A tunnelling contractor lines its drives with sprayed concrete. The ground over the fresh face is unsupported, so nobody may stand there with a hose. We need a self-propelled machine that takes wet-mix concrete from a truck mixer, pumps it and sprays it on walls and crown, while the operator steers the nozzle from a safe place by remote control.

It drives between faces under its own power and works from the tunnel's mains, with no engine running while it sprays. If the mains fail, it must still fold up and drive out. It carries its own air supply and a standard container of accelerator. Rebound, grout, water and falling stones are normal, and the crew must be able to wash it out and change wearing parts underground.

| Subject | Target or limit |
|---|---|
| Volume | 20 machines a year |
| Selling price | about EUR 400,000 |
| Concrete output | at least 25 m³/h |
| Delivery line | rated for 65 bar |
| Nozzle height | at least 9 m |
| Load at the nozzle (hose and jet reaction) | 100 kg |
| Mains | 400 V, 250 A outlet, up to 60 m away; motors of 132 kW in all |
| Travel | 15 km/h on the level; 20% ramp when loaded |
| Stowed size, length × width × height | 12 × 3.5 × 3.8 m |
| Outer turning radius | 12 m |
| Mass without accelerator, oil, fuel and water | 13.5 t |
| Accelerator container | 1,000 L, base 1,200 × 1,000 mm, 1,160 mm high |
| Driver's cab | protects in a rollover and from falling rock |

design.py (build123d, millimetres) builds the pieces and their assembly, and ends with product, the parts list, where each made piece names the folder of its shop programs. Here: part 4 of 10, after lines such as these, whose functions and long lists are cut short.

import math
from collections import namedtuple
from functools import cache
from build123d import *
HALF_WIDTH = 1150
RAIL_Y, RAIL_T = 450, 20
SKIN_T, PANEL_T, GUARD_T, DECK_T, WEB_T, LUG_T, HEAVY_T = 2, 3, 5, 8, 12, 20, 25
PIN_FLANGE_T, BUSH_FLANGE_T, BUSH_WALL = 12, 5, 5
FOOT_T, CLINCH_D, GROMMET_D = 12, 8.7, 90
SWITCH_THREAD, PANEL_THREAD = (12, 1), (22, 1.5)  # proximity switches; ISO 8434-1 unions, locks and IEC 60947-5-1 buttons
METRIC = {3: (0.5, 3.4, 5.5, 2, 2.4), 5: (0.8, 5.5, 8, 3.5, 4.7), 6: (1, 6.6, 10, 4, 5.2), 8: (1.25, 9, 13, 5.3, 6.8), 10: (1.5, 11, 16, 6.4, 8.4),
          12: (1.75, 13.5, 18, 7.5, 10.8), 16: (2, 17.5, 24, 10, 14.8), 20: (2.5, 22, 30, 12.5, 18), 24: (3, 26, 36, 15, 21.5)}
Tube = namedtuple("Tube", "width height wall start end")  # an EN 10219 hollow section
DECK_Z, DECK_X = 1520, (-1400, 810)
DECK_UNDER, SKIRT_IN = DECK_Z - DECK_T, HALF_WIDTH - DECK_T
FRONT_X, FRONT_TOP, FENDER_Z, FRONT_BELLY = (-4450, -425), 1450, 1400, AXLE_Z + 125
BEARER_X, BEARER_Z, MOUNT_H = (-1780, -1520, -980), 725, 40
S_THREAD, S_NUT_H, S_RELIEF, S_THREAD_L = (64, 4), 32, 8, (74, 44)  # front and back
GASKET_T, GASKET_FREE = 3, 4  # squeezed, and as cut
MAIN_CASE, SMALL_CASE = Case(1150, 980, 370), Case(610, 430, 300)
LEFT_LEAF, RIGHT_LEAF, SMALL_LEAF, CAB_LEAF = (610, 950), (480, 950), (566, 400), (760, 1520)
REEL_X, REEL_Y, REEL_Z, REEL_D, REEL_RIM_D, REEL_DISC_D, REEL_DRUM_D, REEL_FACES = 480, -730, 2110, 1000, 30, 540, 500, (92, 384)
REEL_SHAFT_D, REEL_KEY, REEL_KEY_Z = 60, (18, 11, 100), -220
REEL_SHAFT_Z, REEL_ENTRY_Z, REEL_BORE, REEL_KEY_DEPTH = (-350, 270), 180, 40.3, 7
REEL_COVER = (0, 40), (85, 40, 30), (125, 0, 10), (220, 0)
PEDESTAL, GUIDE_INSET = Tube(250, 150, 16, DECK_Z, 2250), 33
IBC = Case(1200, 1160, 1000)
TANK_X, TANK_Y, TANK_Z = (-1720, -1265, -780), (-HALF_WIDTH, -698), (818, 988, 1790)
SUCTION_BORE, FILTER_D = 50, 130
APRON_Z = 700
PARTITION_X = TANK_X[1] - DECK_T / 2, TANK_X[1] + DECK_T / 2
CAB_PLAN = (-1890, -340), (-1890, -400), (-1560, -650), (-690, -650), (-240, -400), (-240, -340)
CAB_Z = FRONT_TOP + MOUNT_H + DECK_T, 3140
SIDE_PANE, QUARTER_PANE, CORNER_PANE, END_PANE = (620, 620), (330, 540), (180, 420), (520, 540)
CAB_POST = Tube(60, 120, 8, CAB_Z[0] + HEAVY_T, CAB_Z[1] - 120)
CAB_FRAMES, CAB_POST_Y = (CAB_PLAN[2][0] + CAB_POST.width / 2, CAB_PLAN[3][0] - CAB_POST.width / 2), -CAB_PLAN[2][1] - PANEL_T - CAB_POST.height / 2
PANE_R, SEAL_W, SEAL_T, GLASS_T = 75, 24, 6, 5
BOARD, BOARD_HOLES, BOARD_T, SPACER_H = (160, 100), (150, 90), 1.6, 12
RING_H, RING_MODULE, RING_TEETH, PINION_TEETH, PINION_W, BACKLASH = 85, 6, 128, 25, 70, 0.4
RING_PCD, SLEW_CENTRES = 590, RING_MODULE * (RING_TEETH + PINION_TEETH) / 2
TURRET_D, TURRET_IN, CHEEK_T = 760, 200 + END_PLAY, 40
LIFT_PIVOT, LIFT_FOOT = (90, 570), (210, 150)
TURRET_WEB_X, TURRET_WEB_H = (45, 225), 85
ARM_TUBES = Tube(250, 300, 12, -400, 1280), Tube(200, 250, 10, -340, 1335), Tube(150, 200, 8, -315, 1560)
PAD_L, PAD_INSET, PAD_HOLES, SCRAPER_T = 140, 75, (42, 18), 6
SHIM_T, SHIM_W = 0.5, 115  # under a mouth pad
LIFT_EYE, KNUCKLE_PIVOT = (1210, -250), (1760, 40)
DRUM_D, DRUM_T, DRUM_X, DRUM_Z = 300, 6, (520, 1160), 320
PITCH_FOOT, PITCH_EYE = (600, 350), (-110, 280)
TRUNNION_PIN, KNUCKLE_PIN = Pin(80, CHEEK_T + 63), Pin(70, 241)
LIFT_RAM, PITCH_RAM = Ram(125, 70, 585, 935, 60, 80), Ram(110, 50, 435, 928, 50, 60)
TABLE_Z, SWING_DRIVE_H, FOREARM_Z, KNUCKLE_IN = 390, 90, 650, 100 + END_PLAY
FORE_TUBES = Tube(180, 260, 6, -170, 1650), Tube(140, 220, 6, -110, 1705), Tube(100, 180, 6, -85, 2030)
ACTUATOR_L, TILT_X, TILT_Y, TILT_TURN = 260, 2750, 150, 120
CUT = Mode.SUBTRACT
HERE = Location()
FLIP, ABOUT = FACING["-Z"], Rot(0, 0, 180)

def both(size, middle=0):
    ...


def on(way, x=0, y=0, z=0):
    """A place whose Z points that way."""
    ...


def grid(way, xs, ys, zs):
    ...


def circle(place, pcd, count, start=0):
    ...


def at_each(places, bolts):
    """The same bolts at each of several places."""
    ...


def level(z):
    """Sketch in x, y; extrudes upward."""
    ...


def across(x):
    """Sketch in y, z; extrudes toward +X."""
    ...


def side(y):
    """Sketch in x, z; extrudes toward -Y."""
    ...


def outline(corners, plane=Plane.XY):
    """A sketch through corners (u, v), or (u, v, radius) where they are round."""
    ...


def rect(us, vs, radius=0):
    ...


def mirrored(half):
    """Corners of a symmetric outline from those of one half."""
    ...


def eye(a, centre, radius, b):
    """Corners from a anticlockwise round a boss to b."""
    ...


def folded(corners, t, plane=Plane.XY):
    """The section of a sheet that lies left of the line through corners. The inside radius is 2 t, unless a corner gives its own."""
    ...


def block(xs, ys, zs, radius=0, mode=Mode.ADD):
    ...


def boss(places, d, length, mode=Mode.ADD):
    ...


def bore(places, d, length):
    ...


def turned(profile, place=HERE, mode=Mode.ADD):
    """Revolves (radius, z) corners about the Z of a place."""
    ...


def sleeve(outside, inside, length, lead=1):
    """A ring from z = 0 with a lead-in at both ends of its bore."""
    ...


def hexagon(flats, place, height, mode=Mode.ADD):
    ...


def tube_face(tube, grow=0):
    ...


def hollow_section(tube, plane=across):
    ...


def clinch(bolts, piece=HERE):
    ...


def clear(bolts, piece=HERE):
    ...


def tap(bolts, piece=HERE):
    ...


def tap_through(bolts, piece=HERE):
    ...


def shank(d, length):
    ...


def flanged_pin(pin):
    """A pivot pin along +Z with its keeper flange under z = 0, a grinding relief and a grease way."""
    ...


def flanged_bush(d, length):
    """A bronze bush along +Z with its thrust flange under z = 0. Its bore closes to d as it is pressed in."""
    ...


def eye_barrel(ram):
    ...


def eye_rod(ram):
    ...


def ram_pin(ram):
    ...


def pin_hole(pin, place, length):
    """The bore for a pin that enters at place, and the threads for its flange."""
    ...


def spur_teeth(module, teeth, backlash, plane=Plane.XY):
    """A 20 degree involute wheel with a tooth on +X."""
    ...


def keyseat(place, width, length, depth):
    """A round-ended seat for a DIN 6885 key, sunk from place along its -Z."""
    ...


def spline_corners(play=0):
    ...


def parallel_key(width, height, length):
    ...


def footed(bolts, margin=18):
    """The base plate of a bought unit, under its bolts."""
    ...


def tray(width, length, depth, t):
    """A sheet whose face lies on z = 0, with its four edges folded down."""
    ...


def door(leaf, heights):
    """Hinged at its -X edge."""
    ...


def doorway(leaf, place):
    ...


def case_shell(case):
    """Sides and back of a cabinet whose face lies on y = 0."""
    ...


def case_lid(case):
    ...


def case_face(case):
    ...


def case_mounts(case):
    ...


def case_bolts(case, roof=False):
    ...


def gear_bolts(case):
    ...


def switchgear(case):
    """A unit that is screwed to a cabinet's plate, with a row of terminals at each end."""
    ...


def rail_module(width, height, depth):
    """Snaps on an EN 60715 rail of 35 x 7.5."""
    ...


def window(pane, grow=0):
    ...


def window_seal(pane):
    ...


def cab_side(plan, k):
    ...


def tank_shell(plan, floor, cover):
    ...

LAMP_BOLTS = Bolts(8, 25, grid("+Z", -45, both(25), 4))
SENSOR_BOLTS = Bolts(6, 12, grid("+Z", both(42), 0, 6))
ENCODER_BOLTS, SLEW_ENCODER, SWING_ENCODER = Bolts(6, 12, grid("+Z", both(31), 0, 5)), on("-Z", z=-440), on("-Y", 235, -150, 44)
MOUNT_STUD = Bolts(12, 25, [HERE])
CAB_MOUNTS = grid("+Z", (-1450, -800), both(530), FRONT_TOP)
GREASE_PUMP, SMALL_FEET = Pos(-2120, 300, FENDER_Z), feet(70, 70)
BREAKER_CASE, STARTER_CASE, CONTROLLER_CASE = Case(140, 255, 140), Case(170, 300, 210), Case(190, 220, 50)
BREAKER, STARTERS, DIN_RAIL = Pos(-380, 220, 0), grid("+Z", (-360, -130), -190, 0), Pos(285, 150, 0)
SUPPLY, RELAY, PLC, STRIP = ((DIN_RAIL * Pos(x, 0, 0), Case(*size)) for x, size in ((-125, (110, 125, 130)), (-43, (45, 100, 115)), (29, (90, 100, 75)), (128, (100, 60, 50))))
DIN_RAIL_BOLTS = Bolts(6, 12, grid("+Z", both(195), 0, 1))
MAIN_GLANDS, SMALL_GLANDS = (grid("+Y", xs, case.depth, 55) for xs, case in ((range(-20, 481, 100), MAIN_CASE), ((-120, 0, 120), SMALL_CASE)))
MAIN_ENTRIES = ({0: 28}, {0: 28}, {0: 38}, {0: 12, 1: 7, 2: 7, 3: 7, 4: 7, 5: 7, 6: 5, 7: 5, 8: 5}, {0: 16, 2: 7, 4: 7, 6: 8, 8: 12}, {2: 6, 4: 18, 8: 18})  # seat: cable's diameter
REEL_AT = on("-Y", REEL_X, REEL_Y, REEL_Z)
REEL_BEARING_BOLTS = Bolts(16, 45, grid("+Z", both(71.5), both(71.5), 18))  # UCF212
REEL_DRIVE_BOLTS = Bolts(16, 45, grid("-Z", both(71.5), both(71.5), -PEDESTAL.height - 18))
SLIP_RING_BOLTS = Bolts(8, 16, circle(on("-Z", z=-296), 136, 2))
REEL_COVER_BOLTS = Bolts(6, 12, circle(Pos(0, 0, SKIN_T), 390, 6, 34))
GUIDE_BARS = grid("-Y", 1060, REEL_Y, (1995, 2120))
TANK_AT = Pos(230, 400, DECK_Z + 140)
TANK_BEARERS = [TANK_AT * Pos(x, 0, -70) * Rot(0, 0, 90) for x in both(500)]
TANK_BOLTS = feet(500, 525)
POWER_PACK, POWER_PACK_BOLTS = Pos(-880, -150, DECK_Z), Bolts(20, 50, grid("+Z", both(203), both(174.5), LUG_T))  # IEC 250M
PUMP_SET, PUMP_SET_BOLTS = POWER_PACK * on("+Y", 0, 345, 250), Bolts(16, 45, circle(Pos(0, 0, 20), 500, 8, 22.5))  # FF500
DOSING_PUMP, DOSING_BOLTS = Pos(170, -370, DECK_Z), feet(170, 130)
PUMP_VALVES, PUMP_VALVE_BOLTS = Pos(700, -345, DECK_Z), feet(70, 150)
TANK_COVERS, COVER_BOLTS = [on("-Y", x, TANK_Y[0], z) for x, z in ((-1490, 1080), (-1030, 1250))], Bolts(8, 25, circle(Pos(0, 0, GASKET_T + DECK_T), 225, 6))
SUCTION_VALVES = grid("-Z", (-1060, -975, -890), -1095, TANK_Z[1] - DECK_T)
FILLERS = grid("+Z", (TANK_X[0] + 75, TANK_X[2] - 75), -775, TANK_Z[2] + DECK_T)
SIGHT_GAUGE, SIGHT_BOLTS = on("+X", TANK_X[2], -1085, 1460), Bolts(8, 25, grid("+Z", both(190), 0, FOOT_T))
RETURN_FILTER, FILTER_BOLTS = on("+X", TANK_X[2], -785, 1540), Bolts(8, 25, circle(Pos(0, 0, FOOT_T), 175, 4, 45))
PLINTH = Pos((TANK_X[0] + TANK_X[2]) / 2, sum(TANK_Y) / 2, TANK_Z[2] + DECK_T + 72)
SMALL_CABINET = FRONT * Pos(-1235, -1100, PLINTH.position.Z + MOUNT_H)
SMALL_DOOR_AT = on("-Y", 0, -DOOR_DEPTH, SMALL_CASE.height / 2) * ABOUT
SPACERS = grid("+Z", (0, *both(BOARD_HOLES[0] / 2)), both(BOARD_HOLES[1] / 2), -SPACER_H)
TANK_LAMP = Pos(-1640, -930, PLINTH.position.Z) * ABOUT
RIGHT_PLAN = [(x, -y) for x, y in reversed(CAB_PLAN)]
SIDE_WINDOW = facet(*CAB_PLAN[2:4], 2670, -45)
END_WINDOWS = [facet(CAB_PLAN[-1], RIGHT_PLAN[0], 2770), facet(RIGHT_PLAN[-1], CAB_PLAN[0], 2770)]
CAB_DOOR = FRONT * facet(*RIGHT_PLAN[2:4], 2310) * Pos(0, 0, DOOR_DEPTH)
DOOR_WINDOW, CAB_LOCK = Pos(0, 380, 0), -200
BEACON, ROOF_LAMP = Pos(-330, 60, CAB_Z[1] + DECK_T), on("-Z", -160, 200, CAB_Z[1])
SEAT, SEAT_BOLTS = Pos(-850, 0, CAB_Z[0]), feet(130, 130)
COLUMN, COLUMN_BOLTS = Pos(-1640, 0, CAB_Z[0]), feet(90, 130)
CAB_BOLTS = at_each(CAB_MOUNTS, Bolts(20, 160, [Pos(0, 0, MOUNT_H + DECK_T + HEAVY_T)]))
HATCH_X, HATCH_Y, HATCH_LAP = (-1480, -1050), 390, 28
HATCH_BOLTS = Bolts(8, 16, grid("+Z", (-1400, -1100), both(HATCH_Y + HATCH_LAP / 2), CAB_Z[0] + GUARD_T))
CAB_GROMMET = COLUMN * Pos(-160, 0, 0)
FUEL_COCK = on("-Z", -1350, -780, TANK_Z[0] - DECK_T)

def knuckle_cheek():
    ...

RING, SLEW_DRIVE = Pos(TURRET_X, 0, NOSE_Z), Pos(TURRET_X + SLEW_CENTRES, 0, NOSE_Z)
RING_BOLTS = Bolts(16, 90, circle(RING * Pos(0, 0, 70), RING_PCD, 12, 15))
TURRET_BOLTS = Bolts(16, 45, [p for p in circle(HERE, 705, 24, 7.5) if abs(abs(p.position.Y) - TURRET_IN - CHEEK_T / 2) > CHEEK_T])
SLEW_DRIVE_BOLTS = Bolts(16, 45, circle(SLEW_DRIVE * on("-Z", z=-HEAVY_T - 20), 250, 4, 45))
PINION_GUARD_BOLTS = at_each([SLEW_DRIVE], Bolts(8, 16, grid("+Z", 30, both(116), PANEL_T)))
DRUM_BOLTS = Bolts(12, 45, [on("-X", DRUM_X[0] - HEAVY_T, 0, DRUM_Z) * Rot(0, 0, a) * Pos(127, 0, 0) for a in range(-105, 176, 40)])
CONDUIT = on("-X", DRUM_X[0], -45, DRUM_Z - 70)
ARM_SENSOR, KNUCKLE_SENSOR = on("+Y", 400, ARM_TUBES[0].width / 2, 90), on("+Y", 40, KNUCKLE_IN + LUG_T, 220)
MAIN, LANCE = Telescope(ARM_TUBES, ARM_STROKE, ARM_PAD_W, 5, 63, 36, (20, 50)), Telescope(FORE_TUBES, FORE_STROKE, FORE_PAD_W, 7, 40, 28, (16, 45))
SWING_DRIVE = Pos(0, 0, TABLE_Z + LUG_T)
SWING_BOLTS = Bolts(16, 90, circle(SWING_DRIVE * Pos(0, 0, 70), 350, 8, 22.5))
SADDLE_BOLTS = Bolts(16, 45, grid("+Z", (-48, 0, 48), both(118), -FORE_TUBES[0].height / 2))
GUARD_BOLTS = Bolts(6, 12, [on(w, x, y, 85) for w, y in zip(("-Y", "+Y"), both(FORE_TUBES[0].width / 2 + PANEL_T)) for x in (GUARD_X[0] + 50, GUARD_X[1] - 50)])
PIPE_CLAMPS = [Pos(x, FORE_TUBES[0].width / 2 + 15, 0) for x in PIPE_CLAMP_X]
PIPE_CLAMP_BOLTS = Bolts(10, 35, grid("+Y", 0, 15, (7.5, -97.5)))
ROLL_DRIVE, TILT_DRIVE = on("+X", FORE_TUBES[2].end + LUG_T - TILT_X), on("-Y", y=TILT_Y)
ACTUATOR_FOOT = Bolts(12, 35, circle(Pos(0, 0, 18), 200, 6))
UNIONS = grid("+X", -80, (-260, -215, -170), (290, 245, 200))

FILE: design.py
@cache
def make_grommet():
    # In the back of the small cabinet
    with BuildPart() as part:
        turned([(27, -SKIN_T - 3), (32.8, -SKIN_T - 3), (32.8, -SKIN_T), (32, -SKIN_T), (32, 0), (38, 0), (36, 5), (27, 5)])
    return part.part


@cache
def make_entry_seal():
    # Closes the main cabinet's cable holes, and grips each cable in a hole of its own
    with BuildPart() as part:
        xs = [p.position.X for p in MAIN_GLANDS]
        extrude(outline(rect((xs[0] - 50, xs[-1] + 50), (8, 102), 10), side(MAIN_CASE.depth + PANEL_T)), PANEL_T)
        for place, entries in zip(MAIN_GLANDS, MAIN_ENTRIES):
            for k, d in entries.items():
                bore(seat(place, k), d, PANEL_T)
    return part.part


@cache
def make_main_breaker():
    # Behind the left door
    with BuildPart() as part:
        switchgear(BREAKER_CASE)
    return part.part


@cache
def make_mains_handle():
    # Works the main breaker from outside, and takes a padlock
    with BuildPart() as part:
        block(both(38), both(38), (0, 14), 8)
        block((-20, 75), both(11), (14, 45), 10)
        shank(PANEL_THREAD[0], 22)
        boss(FLIP, 10, (MAIN_CASE.width - BREAKER_CASE.width) / 2 + BREAKER.position.X)
    return part.part


@cache
def make_soft_starter():
    # For power pack and compressor
    with BuildPart() as part:
        switchgear(STARTER_CASE)
    return part.part


@cache
def make_din_rail():
    # Behind the right door; it comes with the terminals that hand out the 24 V
    with BuildPart() as part:
        extrude(outline(mirrored([(13.5, 0), (13.5, 6.5), (17.5, 6.5), (17.5, 7.5), (12.5, 7.5), (12.5, 1)]), across(0)), 210, both=True)
        clear(DIN_RAIL_BOLTS)
        x, (width, height, depth) = (STRIP[0].position - DIN_RAIL.position).X, STRIP[1]
        block(both(width / 2, x), both(height / 2), (4, 0.6 * depth))
        block(both(width / 2, x), both(height / 3), (0.6 * depth, depth))
    return part.part


@cache
def make_power_supply():
    # Charges the batteries on mains
    with BuildPart() as part:
        rail_module(*SUPPLY[1])
    return part.part


@cache
def make_safety_relay():
    # Cuts valves and starters
    with BuildPart() as part:
        rail_module(*RELAY[1])
    return part.part


@cache
def make_spray_controller():
    # Doses by the concrete flow
    with BuildPart() as part:
        rail_module(*PLC[1])
    return part.part


@cache
def make_reel_pedestal():
    # Carries the reel's bearing and drive
    with BuildPart() as part:
        extrude(Pos(REEL_X, REEL_Y + PEDESTAL.height / 2, DECK_Z) * outline(tube_face(PEDESTAL)), PEDESTAL.end - DECK_Z)
        extrude(Pos(REEL_X, REEL_Y + PEDESTAL.height / 2, DECK_Z) * outline(tube_face(PEDESTAL, -PEDESTAL.wall)), PEDESTAL.end - DECK_Z, mode=CUT)
        bore(REEL_AT * FLIP, REEL_SHAFT_D + 10, PEDESTAL.height)
        tap(at_each([REEL_AT], REEL_BEARING_BOLTS))
        tap(at_each([REEL_AT], REEL_DRIVE_BOLTS))
    return part.part


@cache
def make_pedestal_cap():
    # Keeps water out
    with BuildPart() as part:
        extrude(Pos(REEL_X, REEL_Y + PEDESTAL.height / 2, PEDESTAL.end) * outline(tube_face(PEDESTAL, -4)), GUARD_T)
    return part.part


@cache
def make_guide_arm():
    # From the pedestal back to the cable guide
    with BuildPart() as part:
        root = REEL_X + PEDESTAL.width / 2
        extrude(outline([(root, 1880), (1100, 1955, 30), (1100, 2160, 30), (root, 2160)], side(REEL_Y + GUIDE_INSET + WEB_T)), WEB_T)
        extrude(outline(rect((root + 60, 1025), (2005, 2115), 30), side(REEL_Y + GUIDE_INSET + WEB_T)), WEB_T, mode=CUT)
    return part.part


@cache
def make_guide_bar():
    # The cable runs off between two of these
    with BuildPart() as part:
        boss(Pos(0, 0, -GUIDE_INSET), 42.4, REEL_Y + HALF_WIDTH + GUIDE_INSET - DECK_T)
        bore(Pos(0, 0, -GUIDE_INSET), 34.4, HALF_WIDTH)
    return part.part


@cache
def make_guide_end():
    # Closes the cable guide
    with BuildPart() as part:
        extrude(outline(rect((1000, 1130), (1960, 2155), 25), side(-SKIRT_IN)), DECK_T)
        bore([p * Pos(0, 0, REEL_Y + SKIRT_IN) for p in GUIDE_BARS], 10, DECK_T)
    return part.part


@cache
def make_reel_shaft():
    # The cable's cores enter its open end inside the drum; the keyseat is to DIN 6885
    with BuildPart() as part:
        r, (start, end) = REEL_BORE / 2, REEL_SHAFT_Z
        turned([(r, start), (REEL_SHAFT_D / 2, start), (REEL_SHAFT_D / 2, end), (r, end)])
        keyseat(on("+X", REEL_SHAFT_D / 2, 0, REEL_KEY_Z), REEL_KEY[0], REEL_KEY[2], REEL_KEY_DEPTH)
    return part.part


@cache
def make_reel_key():
    # In the reel drive's hollow shaft
    with BuildPart() as part:
        parallel_key(*REEL_KEY)
    return part.part


@cache
def make_reel_inner_disc():
    # End of the drum
    with BuildPart() as part:
        boss(HERE, REEL_DISC_D, DECK_T)
        bore(HERE, REEL_SHAFT_D, DECK_T)
    return part.part


@cache
def make_reel_web():
    # Carries the drum on the shaft's end
    with BuildPart() as part:
        boss(HERE, REEL_DRUM_D - 2 * PANEL_T - 0.2, DECK_T)
        bore(HERE, REEL_SHAFT_D, DECK_T)
        bore(circle(HERE, 260, 3, 60), 110, DECK_T)
    return part.part


@cache
def make_reel_outer_disc():
    # With hand holes under the cover
    with BuildPart() as part:
        boss(HERE, REEL_DISC_D, DECK_T)
        bore(circle(HERE, 220, 3), 110, DECK_T)
        tap(REEL_COVER_BOLTS, Pos(0, 0, -DECK_T))
    return part.part


@cache
def make_reel_drum():
    # Under the cable
    with BuildPart() as part:
        boss(HERE, REEL_DRUM_D, REEL_FACES[1] - REEL_FACES[0] - DECK_T)
        bore(HERE, REEL_DRUM_D - 2 * PANEL_T, REEL_FACES[1])
        bore(on("-X", z=REEL_ENTRY_Z - REEL_FACES[0] - DECK_T), 50, REEL_DRUM_D)
    return part.part


@cache
def make_reel_spoke():
    # Six to each rim
    with BuildPart() as part:
        boss(HERE, REEL_D - 2 * REEL_RIM_D, DECK_T)
        block((0, REEL_D), both(22), (0, DECK_T), mode=Mode.INTERSECT)
        bore(HERE, REEL_DISC_D, DECK_T)
    return part.part


@cache
def make_reel_rim():
    # A rolled tube
    with BuildPart() as part:
        Torus((REEL_D - REEL_RIM_D) / 2, REEL_RIM_D / 2)
        Torus((REEL_D - REEL_RIM_D) / 2, REEL_RIM_D / 2 - 3, mode=CUT)
    return part.part


@cache
def make_reel_cover():
    # Spun, with a dome in its middle
    with BuildPart() as part:
        revolve(folded(REEL_COVER, SKIN_T, Plane.XZ), Axis.Z)
        clear(REEL_COVER_BOLTS)
    return part.part


@cache
def make_trailing_cable():
    # Five layers on the drum; it is run off before the power is on
    with BuildPart() as part:
        low, high, top = REEL_FACES[0] + DECK_T + 2, REEL_FACES[1] - 2, 455
        turned([(REEL_DRUM_D / 2, low), *[c for z in range(low, high, 40) for c in ((top - 20, z), (top, z + 4, 14), (top, z + 36, 14))], (top - 20, high),
                *[c for r in range(top - 25, REEL_DRUM_D // 2 + 20, -45) for c in ((r - 35, high), (r - 40, high - 10), (r - 44, high))], (REEL_DRUM_D / 2, high)])
    return part.part


@cache
def make_reel_bearing():
    # On the pedestal
    with BuildPart() as part:
        footed(REEL_BEARING_BOLTS, 17)
        boss(HERE, 140, 48)
        turned([(0, 0), (38.05, 0), (38.05, 20), (48, 20), (48, 38), (38.05, 38), (38.05, 48), (0, 48)], mode=CUT)
    return part.part


@cache
def make_reel_bearing_ring():
    # Inner ring
    with BuildPart() as part:
        turned([(29.99, 4), (38, 4), (38, 20.1), (47.9, 20.1), (47.9, 37.9), (38, 37.9), (38, 68), (29.99, 68)])
    return part.part


@cache
def make_reel_drive():
    # Behind the pedestal
    with BuildPart() as part:
        face = -PEDESTAL.height
        block(both(90), both(90), (face - 18, face), 10)
        boss(on("-Z", z=face), 160, 140)
        boss(on("+X", -50, -105, REEL_KEY_Z), 80, 100)
        turned([(0, face), (42.05, face), (42.05, -200), (60, -200), (60, -240), (42.05, -240), (42.05, -290), (0, -290)], mode=CUT)
        clear(REEL_DRIVE_BOLTS)
        tap(SLIP_RING_BOLTS)
    return part.part


@cache
def make_reel_drive_sleeve():
    # Worm wheel and hollow shaft
    with BuildPart() as part:
        turned([(30.02, -152), (42, -152), (42, -200.1), (59.9, -200.1), (59.9, -239.9), (42, -239.9), (42, -288), (30.02, -288)])
        block((0, REEL_SHAFT_D / 2 + 4.4), both(REEL_KEY[0] / 2 + 0.02), (-288, -152), mode=CUT)
    return part.part


@cache
def make_slip_ring_housing():
    # Brushes
    with BuildPart() as part:
        turned([(45.05, -290), (80, -290), (80, -296), (57, -296), (57, -450), (0, -450), (0, -430), (50, -430), (50, -400), (45.05, -400)])
        clear(SLIP_RING_BOLTS)
    return part.part

@cache
def make_slip_ring_rotor():
    # On the end of the reel's shaft
    with BuildPart() as part:
        turned([(29.99, -300), (45, -300), (45, -400.1), (49.9, -400.1), (49.9, -429.9), (0, -429.9), (0, REEL_SHAFT_Z[0]), (29.99, REEL_SHAFT_Z[0])])
    return part.part


@cache
def make_tank_bearer():
    # Under the container's pallet
    with BuildPart() as part:
        hollow_section(Tube(80, 140, 6, *both(555)))
        clear(at_each([TANK_AT], TANK_BOLTS), TANK_BEARERS[0])
    return part.part


@cache
def make_container_cage():
    # Pallet, tube cage and lifting lug
    with BuildPart() as part:
        x, y = IBC.width / 2, IBC.depth / 2
        for z, high in ((330, 18), (570, 18), (800, 18), (IBC.height - 32, 32)):
            block(both(x), both(y), (z, z + high), 80)
        block(both(x - 20), both(y - 20), (0, IBC.height), 60, CUT)
        block(both(x), both(y), (90, 120), 80)
        for foot in both(500):
            block(both(40, foot), both(y), (0, 90))
            block(both(40, foot), both(y + 45), (0, 12))
        with Locations(grid("+Z", range(-450, 451, 180), both(y - 10), 630) + grid("+Z", both(x - 10), range(-330, 331, 220), 630)):
            Box(18, 18, 1030)
        block(both(x - 5), both(20, -140), (IBC.height - 22, IBC.height - 2))
        extrude(outline([(x - 130, IBC.height - 10), (x - 10, IBC.height - 10), (x + 70, IBC.height + 140, 20), (x - 30, IBC.height + 175, 20)], side(-134)), 12)
        clear(TANK_BOLTS)
    return part.part


@cache
def make_container_bottle():
    # Holds the accelerator
    with BuildPart() as part:
        block(both(IBC.width / 2 - 21), both(IBC.depth / 2 - 21), (120, IBC.height - 50), 90)
        fillet(part.edges().group_by(Axis.Z)[-1], 50)
        block(both(IBC.width / 2 - 25), both(IBC.depth / 2 - 25), (124, IBC.height - 100), 86, CUT)
        boss(Pos(0, 0, IBC.height - 50), 180, 40)
        bore(on("-Y", 0, 0, 170), 30, IBC.depth / 2)  # outlet
    return part.part


@cache
def make_power_pack_motor():
    # Across the deck behind the cabinet
    with BuildPart() as part:
        footed(POWER_PACK_BOLTS, 35)
        block(both(130), both(200), (LUG_T, 110))
        turned([(0, -560), (215, -560, 50), (215, -390), (185, -380), (185, 320), (275, 320), (275, 345), (225, 345), (225, 350), (0, 350)], on("+Y", z=250))
        with Locations([Pos(0, -30, 250) * Rot(0, a, 0) * Pos(0, 0, 195) for a in range(-45, 46, 15)]):
            Box(8, 660, 36)
        block(both(90), (60, 260), (430, 560), 12)
        tap(at_each([PUMP_SET], PUMP_SET_BOLTS), POWER_PACK)
    return part.part


@cache
def make_pump_set():
    # For pistons, boom, S-tube and agitator
    with BuildPart() as part:
        turned([(0, 6), (225.05, 6), (225.05, 0), (275, 0), (275, 20), (185, 20), (110, 220), (0, 220)])
        block(both(100), both(110), (220, 450), 30)
        block(both(85), both(95), (450, 650), 30)
        block(both(55), both(65), (650, 830), 20)
        clear(PUMP_SET_BOLTS)
    return part.part


@cache
def make_dosing_pump():
    # Meters the accelerator
    with BuildPart() as part:
        footed(DOSING_BOLTS)
        block(both(110), both(60), (12, 90))
        boss(on("+Y", 0, -70, 220), 340, 140)
        boss(on("+Y", 0, 70, 220), 120, 130)
    return part.part


@cache
def make_pump_valve_block():
    # Solenoids for pistons, S-tube, dosing, agitator, reel and washer, all worked from the joystick box
    with BuildPart() as part:
        footed(PUMP_VALVE_BOLTS)
        block(both(75), both(130), (12, 150), 5)
        for y in (-85, 0, 85):
            block(both(40), both(28, y), (150, 215), 4)
            boss(on("+X", -90, y, 185), 44, 180)
    return part.part


@cache
def make_accumulator():
    # Throws the S-tube over
    with BuildPart() as part:
        footed(SMALL_FEET)
        block(both(45), both(45), (12, 90), 5)
        turned([(0, 90), (30, 90), (30, 110), (80, 130, 40), (80, 440, 70), (0, 440)])
    return part.part


@cache
def make_washer_pump():
    # For cleaning out; the site's water hose and a lance plug into it
    with BuildPart() as part:
        footed(SMALL_FEET)
        block(both(50), both(50), (12, 150), 10)
        boss(on("+X", -130, 0, 100), 85, 260)
    return part.part


@cache
def make_tank_outrigger():
    # From the rail to the tanks
    with BuildPart() as part:
        extrude(outline(rect((TANK_Y[1] + DECK_T, -RAIL_Y), (TANK_Z[0], FRONT_TOP - 30)), across(0)), WEB_T)
        extrude(outline(rect((-640, -500), (940, 1300), 60), across(0)), WEB_T, mode=CUT)
    return part.part


@cache
def make_tank_back():
    # Inner wall of both tanks
    with BuildPart() as part:
        block((TANK_X[0] - 6, TANK_X[2] + 6), (TANK_Y[1], TANK_Y[1] + DECK_T), (TANK_Z[0] - DECK_T, TANK_Z[2]))
    return part.part


@cache
def make_fuel_tank_shell():
    # 190 L
    with BuildPart() as part:
        tank_shell([(TANK_X[0], TANK_Y[1]), (TANK_X[0], TANK_Y[0]), (PARTITION_X[0], TANK_Y[0])], TANK_Z[0], TANK_COVERS[0])
    return part.part


@cache
def make_oil_tank_shell():
    # 170 L
    with BuildPart() as part:
        tank_shell([(PARTITION_X[1], TANK_Y[0]), (TANK_X[2], TANK_Y[0]), (TANK_X[2], TANK_Y[1])], TANK_Z[1], TANK_COVERS[1])
        bore(RETURN_FILTER * FLIP, FILTER_D + 2, GUARD_T)
        bore([SIGHT_GAUGE * p for p in grid("-Z", both(160), 0, 0)], 8, GUARD_T)
        clear(at_each([SIGHT_GAUGE], SIGHT_BOLTS))
        clear(at_each([RETURN_FILTER], FILTER_BOLTS))
    return part.part


@cache
def make_tank_partition():
    # Its edge is the seam between the two tanks
    with BuildPart() as part:
        block(PARTITION_X, (TANK_Y[0] - 4, TANK_Y[1]), (790, TANK_Z[2]))
    return part.part


@cache
def make_fuel_tank_floor():
    # With the cock for feed and draining
    with BuildPart() as part:
        block((TANK_X[0], PARTITION_X[0]), TANK_Y, (TANK_Z[0] - DECK_T, TANK_Z[0]))
        bore(FUEL_COCK * FLIP, SUCTION_BORE, DECK_T)
    return part.part


@cache
def make_oil_tank_floor():
    # With the suction valves
    with BuildPart() as part:
        block((PARTITION_X[1], TANK_X[2]), TANK_Y, (TANK_Z[1] - DECK_T, TANK_Z[1]))
        bore([p * FLIP for p in SUCTION_VALVES], SUCTION_BORE, DECK_T)
    return part.part


@cache
def make_tank_apron():
    # One hangs behind the suction valves; two in the oil tank are its baffle, and the returning oil goes round by their cut corners
    with BuildPart() as part:
        top, back = TANK_Z[1] - DECK_T, TANK_X[2] - GUARD_T
        extrude(outline([(PARTITION_X[1], top), (PARTITION_X[1], 790), (-1100, APRON_Z, 20), (back, APRON_Z, 20), (back, top)], side(-1030)), GUARD_T)
    return part.part


@cache
def make_tank_top():
    # Over both tanks
    with BuildPart() as part:
        block((TANK_X[0] - 6, TANK_X[2] + 6), (TANK_Y[0] - 6, TANK_Y[1] + DECK_T), (TANK_Z[2], TANK_Z[2] + DECK_T), 10)
        bore([p * FLIP for p in FILLERS], 38, DECK_T)
    return part.part


@cache
def make_cabinet_plinth():
    # The pierced band on top of the tanks
    with BuildPart() as part:
        tray(TANK_X[2] - TANK_X[0], TANK_Y[1] - TANK_Y[0], 72, GUARD_T)
        bore(grid("-Y", (-300, -20, 110, 240), 0, -48), 22, HALF_WIDTH)
        bore([PLINTH.inverse() * p for p in FILLERS], 66, 72)
        clear(at_each([SMALL_CABINET * p for p in case_mounts(SMALL_CASE)], MOUNT_STUD), PLINTH)
        clear(at_each([TANK_LAMP], LAMP_BOLTS), PLINTH)
        for xs, ys in (((-170, 200), (-110, 60)), ((-310, 310), (95, 195))):  # hand holes for the nuts
            block(xs, ys, (-GUARD_T, 0), 30, CUT)
    return part.part


@cache
def make_tank_cover():
    # For cleaning
    with BuildPart() as part:
        boss(Pos(0, 0, GASKET_T), 265, DECK_T)
        clear(COVER_BOLTS)
    return part.part


@cache
def make_cover_gasket():
    # Under a tank cover
    with BuildPart() as part:
        boss(HERE, 255, GASKET_FREE)
        bore(HERE, 180, GASKET_FREE)
        clear(COVER_BOLTS)
    return part.part


@cache
def make_suction_valve():
    # Under a tank or the water box
    with BuildPart() as part:
        boss(HERE, 60.3, 150)
        hexagon(70, Pos(0, 0, 15), 65)
        block(both(9), (34, 42), (30, 140))
        bore(HERE, SUCTION_BORE, 150)
    return part.part


@cache
def make_filler_cap():
    # On each tank
    with BuildPart() as part:
        turned([(19, 0), (22, 0), (22, 85), (31, 85), (31, 130, 8), (0, 130), (0, 110), (19, 110)])
    return part.part


@cache
def make_sight_gauge():
    # On the oil tank's back face
    with BuildPart() as part:
        block(both(212), both(24), (0, FOOT_T), 10)
        block(both(175), both(20), (FOOT_T, 22), 10)
        clear(SIGHT_BOLTS)
    return part.part


@cache
def make_return_filter():
    # Its head is on the oil tank's back face, its bowl under the oil inside
    with BuildPart() as part:
        block(both(80), both(80), (0, FOOT_T), 18)
        boss(FLIP, FILTER_D, 400)
        block(both(35), both(45), (FOOT_T, 105), 10)
        turned([(0, 35), (36, 35), (36, 290, 15), (0, 290)], on("+X", z=62))  # the case drains' can
        boss(on("-Y", 0, -45, 60), 44, 22)
        clear(FILTER_BOLTS)
    return part.part


@cache
def make_small_cabinet_shell():
    # Sides and back
    with BuildPart() as part:
        case_shell(SMALL_CASE)
        bore([p * FLIP for p in SMALL_GLANDS], 64, SKIN_T)
    return part.part


@cache
def make_small_cabinet_roof():
    # The same plate is the floor, on four rubber mounts; in the roof, sealed screws close the holes, which take lifting eyes
    with BuildPart() as part:
        case_lid(SMALL_CASE)
        clear(case_bolts(SMALL_CASE))
    return part.part


@cache
def make_small_cabinet_face():
    # Frame of the door
    with BuildPart() as part:
        case_face(SMALL_CASE)
        doorway(SMALL_LEAF, SMALL_DOOR_AT)
    return part.part


@cache
def make_small_door():
    # Over the controller
    with BuildPart() as part:
        door(SMALL_LEAF, 0)
    return part.part


@cache
def make_control_plate():
    # Carries the controller
    with BuildPart() as part:
        extrude(folded(mirrored([(240, -25), (240, 0)]), PANEL_T, side(0)), 145, both=True)
        clinch(gear_bolts(CONTROLLER_CASE))
    return part.part


@cache
def make_vehicle_controller():
    # Drives the boom's valves from the joystick box
    with BuildPart() as part:
        switchgear(CONTROLLER_CASE)
    return part.part


@cache
def make_board_spacer():
    # Under the driver board
    with BuildPart() as part:
        hexagon(5.5, HERE, SPACER_H)
        bore(on("-Z", z=SPACER_H), 3, 7)
        shank(3, 5)
    return part.part


@cache
def make_driver_board():
    # Four switches for the pump's solenoid valves
    with BuildPart() as part:
        block(both(BOARD[0] / 2), both(BOARD[1] / 2), (0, BOARD_T))
        bore([p * Pos(0, 0, SPACER_H) for p in SPACERS], 3.2, BOARD_T)
    return part.part


@cache
def make_cab_floor():
    # On four rubber mounts
    with BuildPart() as part:
        extrude(outline([*CAB_PLAN[1:-1], *RIGHT_PLAN[1:-1]], level(CAB_Z[0])), -DECK_T)
        bore(CAB_GROMMET * FLIP, GROMMET_D, DECK_T)
        extrude(outline(rect(HATCH_X, both(HATCH_Y), 30), level(CAB_Z[0])), -DECK_T, mode=CUT)
        tap(HATCH_BOLTS)
        clear(CAB_BOLTS)
        clear(at_each([SEAT], SEAT_BOLTS))
        clear(at_each([COLUMN], COLUMN_BOLTS))
    return part.part


@cache
def make_engine_hatch():
    # In the cab's floor, over air filter, dipstick, oil filler and coolant cap
    with BuildPart() as part:
        block((HATCH_X[0] - HATCH_LAP, HATCH_X[1] + HATCH_LAP), both(HATCH_Y + HATCH_LAP), (CAB_Z[0], CAB_Z[0] + GUARD_T), 15)
        clear(HATCH_BOLTS)
    return part.part


@cache
def make_cab_left_wall():
    # Three facets, each with a window
    with BuildPart() as part:
        cab_side(CAB_PLAN, 0)
        extrude(SIDE_WINDOW * window(SIDE_PANE), -PANEL_T, mode=CUT)
    return part.part


@cache
def make_cab_right_wall():
    # With the doorway
    with BuildPart() as part:
        cab_side(RIGHT_PLAN, 1)
        doorway(CAB_LEAF, CAB_DOOR)
    return part.part


@cache
def make_cab_end_wall():
    # Front and back
    with BuildPart() as part:
        sill = END_WINDOWS[0].position.Z
        block(both(CAB_PLAN[0][1]), (CAB_Z[0] - sill, CAB_Z[1] - sill), (-PANEL_T, 0))
        extrude(window(END_PANE), -PANEL_T, mode=CUT)
    return part.part


@cache
def make_cab_post():
    # Rollover frame: its four upper corners, at 30 kN m each, bear 75 kN sideways at the roof
    with BuildPart() as part:
        hollow_section(CAB_POST, level)
    return part.part


@cache
def make_post_foot():
    # Leads a post's load to the bolt through its mount
    with BuildPart() as part:
        x, y = CAB_FRAMES[1] - CAB_MOUNTS[3].position.X, CAB_POST_Y - CAB_MOUNTS[3].position.Y
        block((-45, x + CAB_POST.width / 2), (-45, y + CAB_POST.height / 2), both(HEAVY_T / 2), 12)
        bore(Pos(0, 0, -HEAVY_T / 2), METRIC[CAB_BOLTS.d][1], HEAVY_T)
    return part.part


@cache
def make_cab_mount():
    # A pair grips each bracket. The bolt is tight on their steel sleeves, and their steel caps keep the cab captive in a rollover, with 58 kN
    with BuildPart() as part:
        turned([(10.5, -HEAVY_T / 2), (25, -HEAVY_T / 2), (25, 0), (48, 0), (45, MOUNT_H / 2), (48, MOUNT_H - 10), (48, MOUNT_H), (10.5, MOUNT_H)])
    return part.part


@cache
def make_cab_bow():
    # Across the roof on two posts
    with BuildPart() as part:
        hollow_section(Tube(*CAB_POST[:3], *both(-CAB_PLAN[2][1] - PANEL_T - 1)))
    return part.part


@cache
def make_cab_roof():
    # Against falling rock; its peak carries a lamp
    with BuildPart() as part:
        half = [(-1900, 405, 20), (-1563, 658, 20), (-687, 658, 20), (-120, 345, 30)]
        extrude(outline(half + [(x, -y, r) for x, y, r in reversed(half)], level(CAB_Z[1])), DECK_T)
        clear(at_each([BEACON], MOUNT_STUD))
        clear(at_each([ROOF_LAMP], LAMP_BOLTS))
        bore(BEACON * on("-Z", -90), 20, DECK_T)
    return part.part


@cache
def make_cab_door():
    # On the right, over the steps
    with BuildPart() as part:
        door(CAB_LEAF, CAB_LOCK)
        extrude(DOOR_WINDOW * window(END_PANE), -SKIN_T, mode=CUT)
    return part.part


@cache
def make_side_seal():
    # Black frame between wall and glass
    with BuildPart() as part:
        window_seal(SIDE_PANE)
    return part.part


@cache
def make_quarter_seal():
    # Black frame between wall and glass
    with BuildPart() as part:
        window_seal(QUARTER_PANE)
    return part.part


@cache
def make_corner_seal():
    # Black frame between wall and glass
    with BuildPart() as part:
        window_seal(CORNER_PANE)
    return part.part


@cache
def make_end_seal():
    # Black frame between wall and glass
    with BuildPart() as part:
        window_seal(END_PANE)
    return part.part


@cache
def make_side_glass():
    # Bonded on its seal
    with BuildPart() as part:
        extrude(window(SIDE_PANE, 10), GLASS_T)
    return part.part


@cache
def make_quarter_glass():
    # Bonded on its seal
    with BuildPart() as part:
        extrude(window(QUARTER_PANE, 10), GLASS_T)
    return part.part


@cache
def make_corner_glass():
    # Bonded on its seal
    with BuildPart() as part:
        extrude(window(CORNER_PANE, 10), GLASS_T)
    return part.part


@cache
def make_end_glass():
    # Front, back and door
    with BuildPart() as part:
        extrude(window(END_PANE, 10), GLASS_T)
    return part.part


@cache
def make_beacon():
    # On the cab's roof
    with BuildPart() as part:
        turned([(0, 0), (65, 0), (65, 45), (58, 45), (52, 180, 25), (0, 180)])
        shank(MOUNT_STUD.d, MOUNT_STUD.length)
    return part.part


@cache
def make_seat():
    # Turns to face either way
    with BuildPart() as part:
        footed(SEAT_BOLTS)
        boss(Pos(0, 0, 12), 200, 330)
        block((-260, 220), both(240), (342, 450), 60)
        extrude(outline([(130, 430), (230, 430), (330, 1060, 35), (240, 1075, 35)], side(0)), 225, both=True)
    return part.part


@cache
def make_steering_column():
    # Ahead of the seat
    with BuildPart() as part:
        footed(COLUMN_BOLTS)
        block(both(65), both(90), (12, 720), 25)
        block((-90, 20), both(190), (680, 820), 20)
        wheel = Pos(30, 0, 680) * Rot(0, 30, 0)
        boss(wheel, 55, 230)
        with Locations(wheel * Pos(0, 0, 220)):
            Torus(170, 15)
            Box(36, 336, 14)
        for y in (-50, 110):
            extrude(outline([(60, 60), (220, 60), (220, 75), (60, 150)], side(y)), 60)
    return part.part


@cache
def make_slewing_ring_inner():
    with BuildPart() as part:
        turned([(270, 0), (325, 0), (325, 30), (335, 40), (325, 50), (325, 70), (270, 70)])
        clear(RING_BOLTS, RING)
    return part.part


@cache
def make_slewing_ring_outer():
    # Geared ring under the turret
    with BuildPart() as part:
        extrude(spur_teeth(RING_MODULE, RING_TEETH, BACKLASH, level(10)), RING_H - 10)
        turned([(0, 0), (325.1, 0), (325.1, 30), (335.1, 40), (325.1, 50), (325.1, RING_H), (0, RING_H)], mode=CUT)
        tap(TURRET_BOLTS, Pos(0, 0, -RING_H - HEAVY_T))
    return part.part


@cache
def make_slew_gearmotor():
    # Hangs under the nose plate
    with BuildPart() as part:
        block(both(108), both(108), (-45, -25), 18)
        bore(FLIP, 100, 50)
        turned([(42.05, -5), (79.9, -5), (79.9, -25), (90, -25), (90, -110), (100, -115), (100, -230), (80, -240), (80, -310), (50, -315), (50, -440), (0, -440), (0, -80), (52, -80), (52, -60), (42.05, -60)])
        block((30, 110), both(35), (-385, -320), 5)
        clear(SLEW_DRIVE_BOLTS, SLEW_DRIVE)
        tap(at_each([SLEW_ENCODER], ENCODER_BOLTS))
    return part.part


@cache
def make_slew_shaft():
    # Splined output shaft
    with BuildPart() as part:
        turned([(0, -79.9), (51.9, -79.9), (51.9, -60.1), (42, -60.1), (42, 10), (0, 10)])
        extrude(outline(spline_corners(0.06), level(10)), PINION_W - 1)
        boss(Pos(0, 0, 10), S_THREAD[0], PINION_W + S_NUT_H)
    return part.part


@cache
def make_slew_pinion():
    # At relief pressure, 3.8 kN m: 70 MPa on the spline, 350 at the hardened teeth's roots
    with BuildPart() as part:
        extrude(spur_teeth(RING_MODULE, PINION_TEETH, BACKLASH), PINION_W)
        extrude(outline(spline_corners()), PINION_W, mode=CUT)
    return part.part


@cache
def make_pinion_guard():
    # Keeps fingers and rebound out of the mesh
    with BuildPart() as part:
        extrude(folded(mirrored([(130, PANEL_T), (94, PANEL_T), (94, 122)]), PANEL_T, across(-55)), 140)
        extrude(folded([(96, 3), (96, 122), (0, 122)], PANEL_T, side(0)), 82, both=True)
        clear(PINION_GUARD_BOLTS, SLEW_DRIVE)
    return part.part


@cache
def make_turret_base():
    # Hoses rise through its middle
    with BuildPart() as part:
        boss(on("-Z"), TURRET_D, HEAVY_T)
        bore(on("-Z", -70), 220, HEAVY_T)
        bore(on("-Z", y=RING_PCD / 2), 45, HEAVY_T)  # slewed over each of the ring's bolts in turn, it passes their socket
        clear(TURRET_BOLTS)
    return part.part


@cache
def make_turret_cheek():
    # Thick enough to hold a trunnion pin by one end; the window lets the lift cylinder's pin through
    with BuildPart() as part:
        extrude(outline([(-270, 0), (310, 0), *eye((310, 240, 150), LIFT_PIVOT, 120, (-270, 60))], side(CHEEK_T)), CHEEK_T)
        pin_hole(TRUNNION_PIN, on("+Y", LIFT_PIVOT[0], 0, LIFT_PIVOT[1]), CHEEK_T)
        bore(on("+Y", LIFT_FOOT[0], 0, LIFT_FOOT[1]), 125, CHEEK_T)
    return part.part


@cache
def make_turret_web():
    # One ties the cheeks under the arm's tail; two lead the lift lugs' moment to them, so that the base plate doesn't bend
    with BuildPart() as part:
        block((0, LUG_T), both(TURRET_IN), (0, TURRET_WEB_H))
    return part.part


@cache
def make_lift_foot_lug():
    # Anchors the lift cylinder on the turret
    with BuildPart() as part:
        back, notch = TURRET_WEB_X[0] + LUG_T, TURRET_WEB_X[1]
        extrude(outline([*eye((270, 0), LIFT_FOOT, 64, (back, 130, 20)), (back, 0)], side(LUG_T)), LUG_T)
        block((notch, notch + LUG_T + 0.2), (0, LUG_T), (0, TURRET_WEB_H), mode=CUT)
        pin_hole(ram_pin(LIFT_RAM), on("+Y", LIFT_FOOT[0], 0, LIFT_FOOT[1]), LUG_T)
    return part.part


@cache
def make_lift_barrel():
    # Under the main arm
    with BuildPart() as part:
        eye_barrel(LIFT_RAM)
    return part.part


@cache
def make_lift_rod():
    # Piston, rod and eye
    with BuildPart() as part:
        eye_rod(LIFT_RAM)
    return part.part


@cache
def make_lift_pin():
    # At both ends of the lift cylinder
    with BuildPart() as part:
        flanged_pin(ram_pin(LIFT_RAM))
    return part.part


@cache
def make_trunnion_pin():
    # Short, so that the inner sections can slide past the pivot
    with BuildPart() as part:
        flanged_pin(TRUNNION_PIN)
    return part.part


@cache
def make_trunnion_bush():
    # Pressed into the arm's boss
    with BuildPart() as part:
        flanged_bush(TRUNNION_PIN.d, 55)
    return part.part


@cache
def make_arm_outer_section():
    # The main arm
    with BuildPart() as part:
        MAIN.section(0)
        tap_through(at_each([ARM_SENSOR], SENSOR_BOLTS))
    return part.part


@cache
def make_arm_middle_section():
    # First stage
    with BuildPart() as part:
        MAIN.section(1)
    return part.part


@cache
def make_arm_inner_section():
    # Second stage, which carries the knuckle
    with BuildPart() as part:
        MAIN.section(2)
    return part.part


@cache
def make_arm_tail_plate():
    # Takes the thrust of the first stage
    with BuildPart() as part:
        MAIN.tail_plate(0)
    return part.part


@cache
def make_arm_cylinder_plate():
    # Carries both barrels
    with BuildPart() as part:
        MAIN.tail_plate(1)
    return part.part


@cache
def make_arm_end_plate():
    # Takes the thrust of the second stage
    with BuildPart() as part:
        extrude(outline(tube_face(ARM_TUBES[2], -2), across(ARM_TUBES[2].end)), LUG_T)
        clear(MAIN.rod_bolts[1])
    return part.part


@cache
def make_arm_collar():
    # Keeps the mouth from spreading
    with BuildPart() as part:
        MAIN.collar()
    return part.part


@cache
def make_arm_outer_scraper():
    # Half of the lip that keeps rebound out
    with BuildPart() as part:
        MAIN.scraper(0)
    return part.part


@cache
def make_arm_inner_scraper():
    # Half of the lip that keeps rebound out
    with BuildPart() as part:
        MAIN.scraper(1)
    return part.part


@cache
def make_arm_outer_pad():
    # Four ride on the middle section's tail, four sit in the outer one's mouth
    with BuildPart() as part:
        MAIN.pad(0)
    return part.part


@cache
def make_arm_inner_pad():
    # The same for the second stage
    with BuildPart() as part:
        MAIN.pad(1)
    return part.part


@cache
def make_pad_shim():
    # Sets a mouth pad's play; more are added as it wears
    with BuildPart() as part:
        block(both(PAD_L / 2), both(SHIM_W / 2), (0, SHIM_T), 3)
        clear(MAIN.mouth_screws[1], Pos(0, 0, MAIN.pad_t[1]))
    return part.part


@cache
def make_arm_first_barrel():
    # Inside the arm
    with BuildPart() as part:
        MAIN.barrel(0)
    return part.part


@cache
def make_arm_first_rod():
    # Inside the arm
    with BuildPart() as part:
        MAIN.rod(0)
    return part.part


@cache
def make_arm_second_barrel():
    # Inside the arm
    with BuildPart() as part:
        MAIN.barrel(1)
    return part.part


@cache
def make_arm_second_rod():
    # Inside the arm
    with BuildPart() as part:
        MAIN.rod(1)
    return part.part


@cache
def make_trunnion_doubler():
    # Spreads the pivot's load over the arm's wall
    with BuildPart() as part:
        extrude(outline(mirrored([(90, -120, 40), (220, 0, 60), (90, 120, 40)])), WEB_T)
        bore(HERE, 40, WEB_T)
    return part.part


@cache
def make_trunnion_boss():
    # Bored in line after welding
    with BuildPart() as part:
        sleeve(145, TRUNNION_PIN.d + 2 * BUSH_WALL, 58, lead=2)
    return part.part


@cache
def make_lift_doubler():
    # Under the arm, for the lift lugs
    with BuildPart() as part:
        block((900, 1255), both(105), (-WEB_T, 0), 25)
        block((ARM_TUBES[0].end - PAD_INSET + PAD_HOLES[0] - 18, ARM_TUBES[0].end), both(34), (-WEB_T, 0), 14, CUT)
    return part.part


@cache
def make_lift_lug():
    # Takes the lift cylinder's rod
    with BuildPart() as part:
        under = -ARM_TUBES[0].height / 2 - WEB_T
        extrude(outline([(1245, under), (930, under), (930, under - 10), *eye((1125, -190, 25), LIFT_EYE, 68, (1282, -200, 20))], side(LUG_T)), LUG_T)
        pin_hole(ram_pin(LIFT_RAM), on("+Y", LIFT_EYE[0], 0, LIFT_EYE[1]), LUG_T)
    return part.part


@cache
def make_arm_head_cheek():
    # Carries the knuckle's pivot, and reaches back over the arm to the drum
    with BuildPart() as part:
        back = DRUM_X[1] + LUG_T
        extrude(outline([(back, 200), (1310, 190, 40), (1415, 64, 30), (1480, 64, 5), (1480, -75), *eye((1600, -75, 200), KNUCKLE_PIVOT, 85, (1395, 250, 120)), (1270, 410, 60), (back, 435)], side(LUG_T)), LUG_T)
        bore(on("+Y", KNUCKLE_PIVOT[0], 0, KNUCKLE_PIVOT[1]), KNUCKLE_PIN.d + 2 * BUSH_WALL, LUG_T)
    return part.part


@cache
def make_knuckle_boss():
    # Between the cheeks
    with BuildPart() as part:
        boss(HERE, 110, ARM_TUBES[2].width)
        bore(HERE, KNUCKLE_PIN.d + 2 * BUSH_WALL, ARM_TUBES[2].width)
    return part.part


@cache
def make_knuckle_bush():
    # Pressed in from each side
    with BuildPart() as part:
        flanged_bush(KNUCKLE_PIN.d, 60)
    return part.part


@cache
def make_drum_yoke():
    # Closes the drum round the pitch cylinder
    with BuildPart() as part:
        boss(on("+X"), DRUM_D, LUG_T)
        extrude(outline(rect(both(71), (-DRUM_D, 112), 50), across(0)), LUG_T, mode=CUT)
    return part.part


@cache
def make_drum():
    # Shields the pitch cylinder from rebound and carries its anchor
    with BuildPart() as part:
        boss(HERE, DRUM_D, DRUM_X[1] - DRUM_X[0])
        bore(HERE, DRUM_D - 2 * DRUM_T, DRUM_X[1] - DRUM_X[0])
    return part.part


@cache
def make_drum_ring():
    # Inside the drum's end
    with BuildPart() as part:
        boss(HERE, DRUM_D - 2 * DRUM_T - 0.4, LUG_T)
        bore(HERE, 224, LUG_T)
        tap_through(DRUM_BOLTS, on("+X", DRUM_X[0], 0, DRUM_Z))
    return part.part


@cache
def make_drum_cover():
    # Comes out with the pitch cylinder
    with BuildPart() as part:
        boss(on("-X", DRUM_X[0], 0, DRUM_Z), DRUM_D, HEAVY_T)
        bore(CONDUIT, 56, HEAVY_T)
        clear(DRUM_BOLTS)
    return part.part


@cache
def make_hose_conduit():
    # Leads the hoses into the drum
    with BuildPart() as part:
        boss(HERE, 101.6, 415)
        bore(HERE, 95.6, 415)
    return part.part


@cache
def make_pitch_foot_lug():
    # On the drum's cover
    with BuildPart() as part:
        extrude(outline(eye((DRUM_X[0], PITCH_FOOT[1] - 70), PITCH_FOOT, 54, (DRUM_X[0], PITCH_FOOT[1] + 56)), side(LUG_T)), LUG_T)
        pin_hole(ram_pin(PITCH_RAM), on("+Y", PITCH_FOOT[0], 0, PITCH_FOOT[1]), LUG_T)
    return part.part


@cache
def make_pitch_barrel():
    # Inside the drum
    with BuildPart() as part:
        eye_barrel(PITCH_RAM)
    return part.part


@cache
def make_pitch_rod():
    # Piston, rod and eye
    with BuildPart() as part:
        eye_rod(PITCH_RAM)
    return part.part


@cache
def make_pitch_pin():
    # At both ends of the pitch cylinder
    with BuildPart() as part:
        flanged_pin(ram_pin(PITCH_RAM))
    return part.part


@cache
def make_knuckle_pin():
    # The pitch axis
    with BuildPart() as part:
        flanged_pin(KNUCKLE_PIN)
    return part.part


@cache
def make_knuckle_left_cheek():
    # From the pitch axis up to the swing table
    with BuildPart() as part:
        knuckle_cheek()
        pin_hole(KNUCKLE_PIN, on("+Y"), LUG_T)
    return part.part


@cache
def make_knuckle_right_cheek():
    # Its notch lets the pitch cylinder's pin through
    with BuildPart() as part:
        knuckle_cheek()
        bore(on("+Y"), KNUCKLE_PIN.d, LUG_T)
        bore(on("+Y", PITCH_EYE[0], 0, PITCH_EYE[1]), 106, LUG_T)
        tap_through(at_each([KNUCKLE_SENSOR], SENSOR_BOLTS), Pos(0, KNUCKLE_IN, 0))
    return part.part


@cache
def make_knuckle_web():
    # Closes the knuckle toward the cab
    with BuildPart() as part:
        block((0, WEB_T), both(KNUCKLE_IN), (140, TABLE_Z))
    return part.part


@cache
def make_union_plate():
    # Where the hoses from the arm meet those of the forearm
    with BuildPart() as part:
        extrude(outline([(-KNUCKLE_IN - LUG_T, 150), (-KNUCKLE_IN - LUG_T, 320), (-290, 320, 20), (-290, 170, 20)], across(UNIONS[0].position.X - DECK_T)), DECK_T)
        bore([p * FLIP for p in UNIONS], PANEL_THREAD[0] + 0.5, DECK_T)
    return part.part


@cache
def make_hose_union():
    # Through the union plate
    with BuildPart() as part:
        hexagon(27, HERE, 12)
        boss(HERE, 22, 40)
        shank(PANEL_THREAD[0], 70)
        bore(Pos(0, 0, -70), 8, 110)
    return part.part


@cache
def make_swing_table():
    # Seat of the swing drive
    with BuildPart() as part:
        block(both(200), both(200), (TABLE_Z, TABLE_Z + LUG_T), 70)
        bore(Pos(0, 0, TABLE_Z), 110, LUG_T)
        tap_through(SWING_BOLTS)
    return part.part


@cache
def make_pitch_lug():
    # Takes the pitch cylinder's rod
    with BuildPart() as part:
        extrude(outline(eye((-195, TABLE_Z), PITCH_EYE, 54, (165, TABLE_Z)), side(LUG_T)), LUG_T)
        pin_hole(ram_pin(PITCH_RAM), on("+Y", PITCH_EYE[0], 0, PITCH_EYE[1]), LUG_T)
    return part.part


@cache
def make_swing_drive():
    # Housing, worm tube and motor
    with BuildPart() as part:
        turned([(55, 0), (195, 0), (195, 70), (140.1, 70), (140.1, 45), (155, 45), (155, 15), (55, 15)])
        boss(on("+Y", 235, -150, 44), 84, 300)
        block((180, 235), both(45), (4, 60))
        boss(on("+Y", 235, 150, 44), 72, 150)
        clear(SWING_BOLTS, SWING_DRIVE)
        tap(at_each([SWING_ENCODER], ENCODER_BOLTS))
    return part.part


@cache
def make_swing_ring():
    # Worm wheel and output ring
    with BuildPart() as part:
        turned([(55, 15.1), (154.9, 15.1), (154.9, 44.9), (140, 44.9), (140, 72), (150, 72), (150, SWING_DRIVE_H), (55, SWING_DRIVE_H)])
        tap(SADDLE_BOLTS, Pos(0, 0, TABLE_Z + LUG_T - FOREARM_Z))
    return part.part


@cache
def make_forearm_saddle():
    # Joins the forearm to the swing ring
    with BuildPart() as part:
        under = -FORE_TUBES[0].height / 2
        extrude(outline([(-150, -150, 50), (150, -150, 80), (420, -60, 30), (420, 60, 30), (150, 150, 80), (-150, 150, 50)], level(under - LUG_T)), LUG_T)
        clear(SADDLE_BOLTS)
    return part.part


@cache
def make_forearm_outer_section():
    # The forearm
    with BuildPart() as part:
        LANCE.section(0)
        tap(GUARD_BOLTS)
        tap(at_each(PIPE_CLAMPS, PIPE_CLAMP_BOLTS))
    return part.part


@cache
def make_forearm_middle_section():
    # First stage
    with BuildPart() as part:
        LANCE.section(1)
    return part.part


@cache
def make_forearm_inner_section():
    # Second stage, which carries the head
    with BuildPart() as part:
        LANCE.section(2)
    return part.part


@cache
def make_forearm_tail_plate():
    # Takes the thrust of the first stage
    with BuildPart() as part:
        LANCE.tail_plate(0)
    return part.part


@cache
def make_forearm_cylinder_plate():
    # Carries both barrels
    with BuildPart() as part:
        LANCE.tail_plate(1)
    return part.part

@cache
def make_forearm_flange():
    # Seat of the roll actuator
    with BuildPart() as part:
        boss(on("+X", FORE_TUBES[2].end), 236, LUG_T)
        clear(LANCE.rod_bolts[1])
        tap_through(at_each([Pos(TILT_X, 0, 0) * ROLL_DRIVE], ACTUATOR_FOOT))
    return part.part


@cache
def make_forearm_collar():
    # Keeps the mouth from spreading
    with BuildPart() as part:
        LANCE.collar()
    return part.part
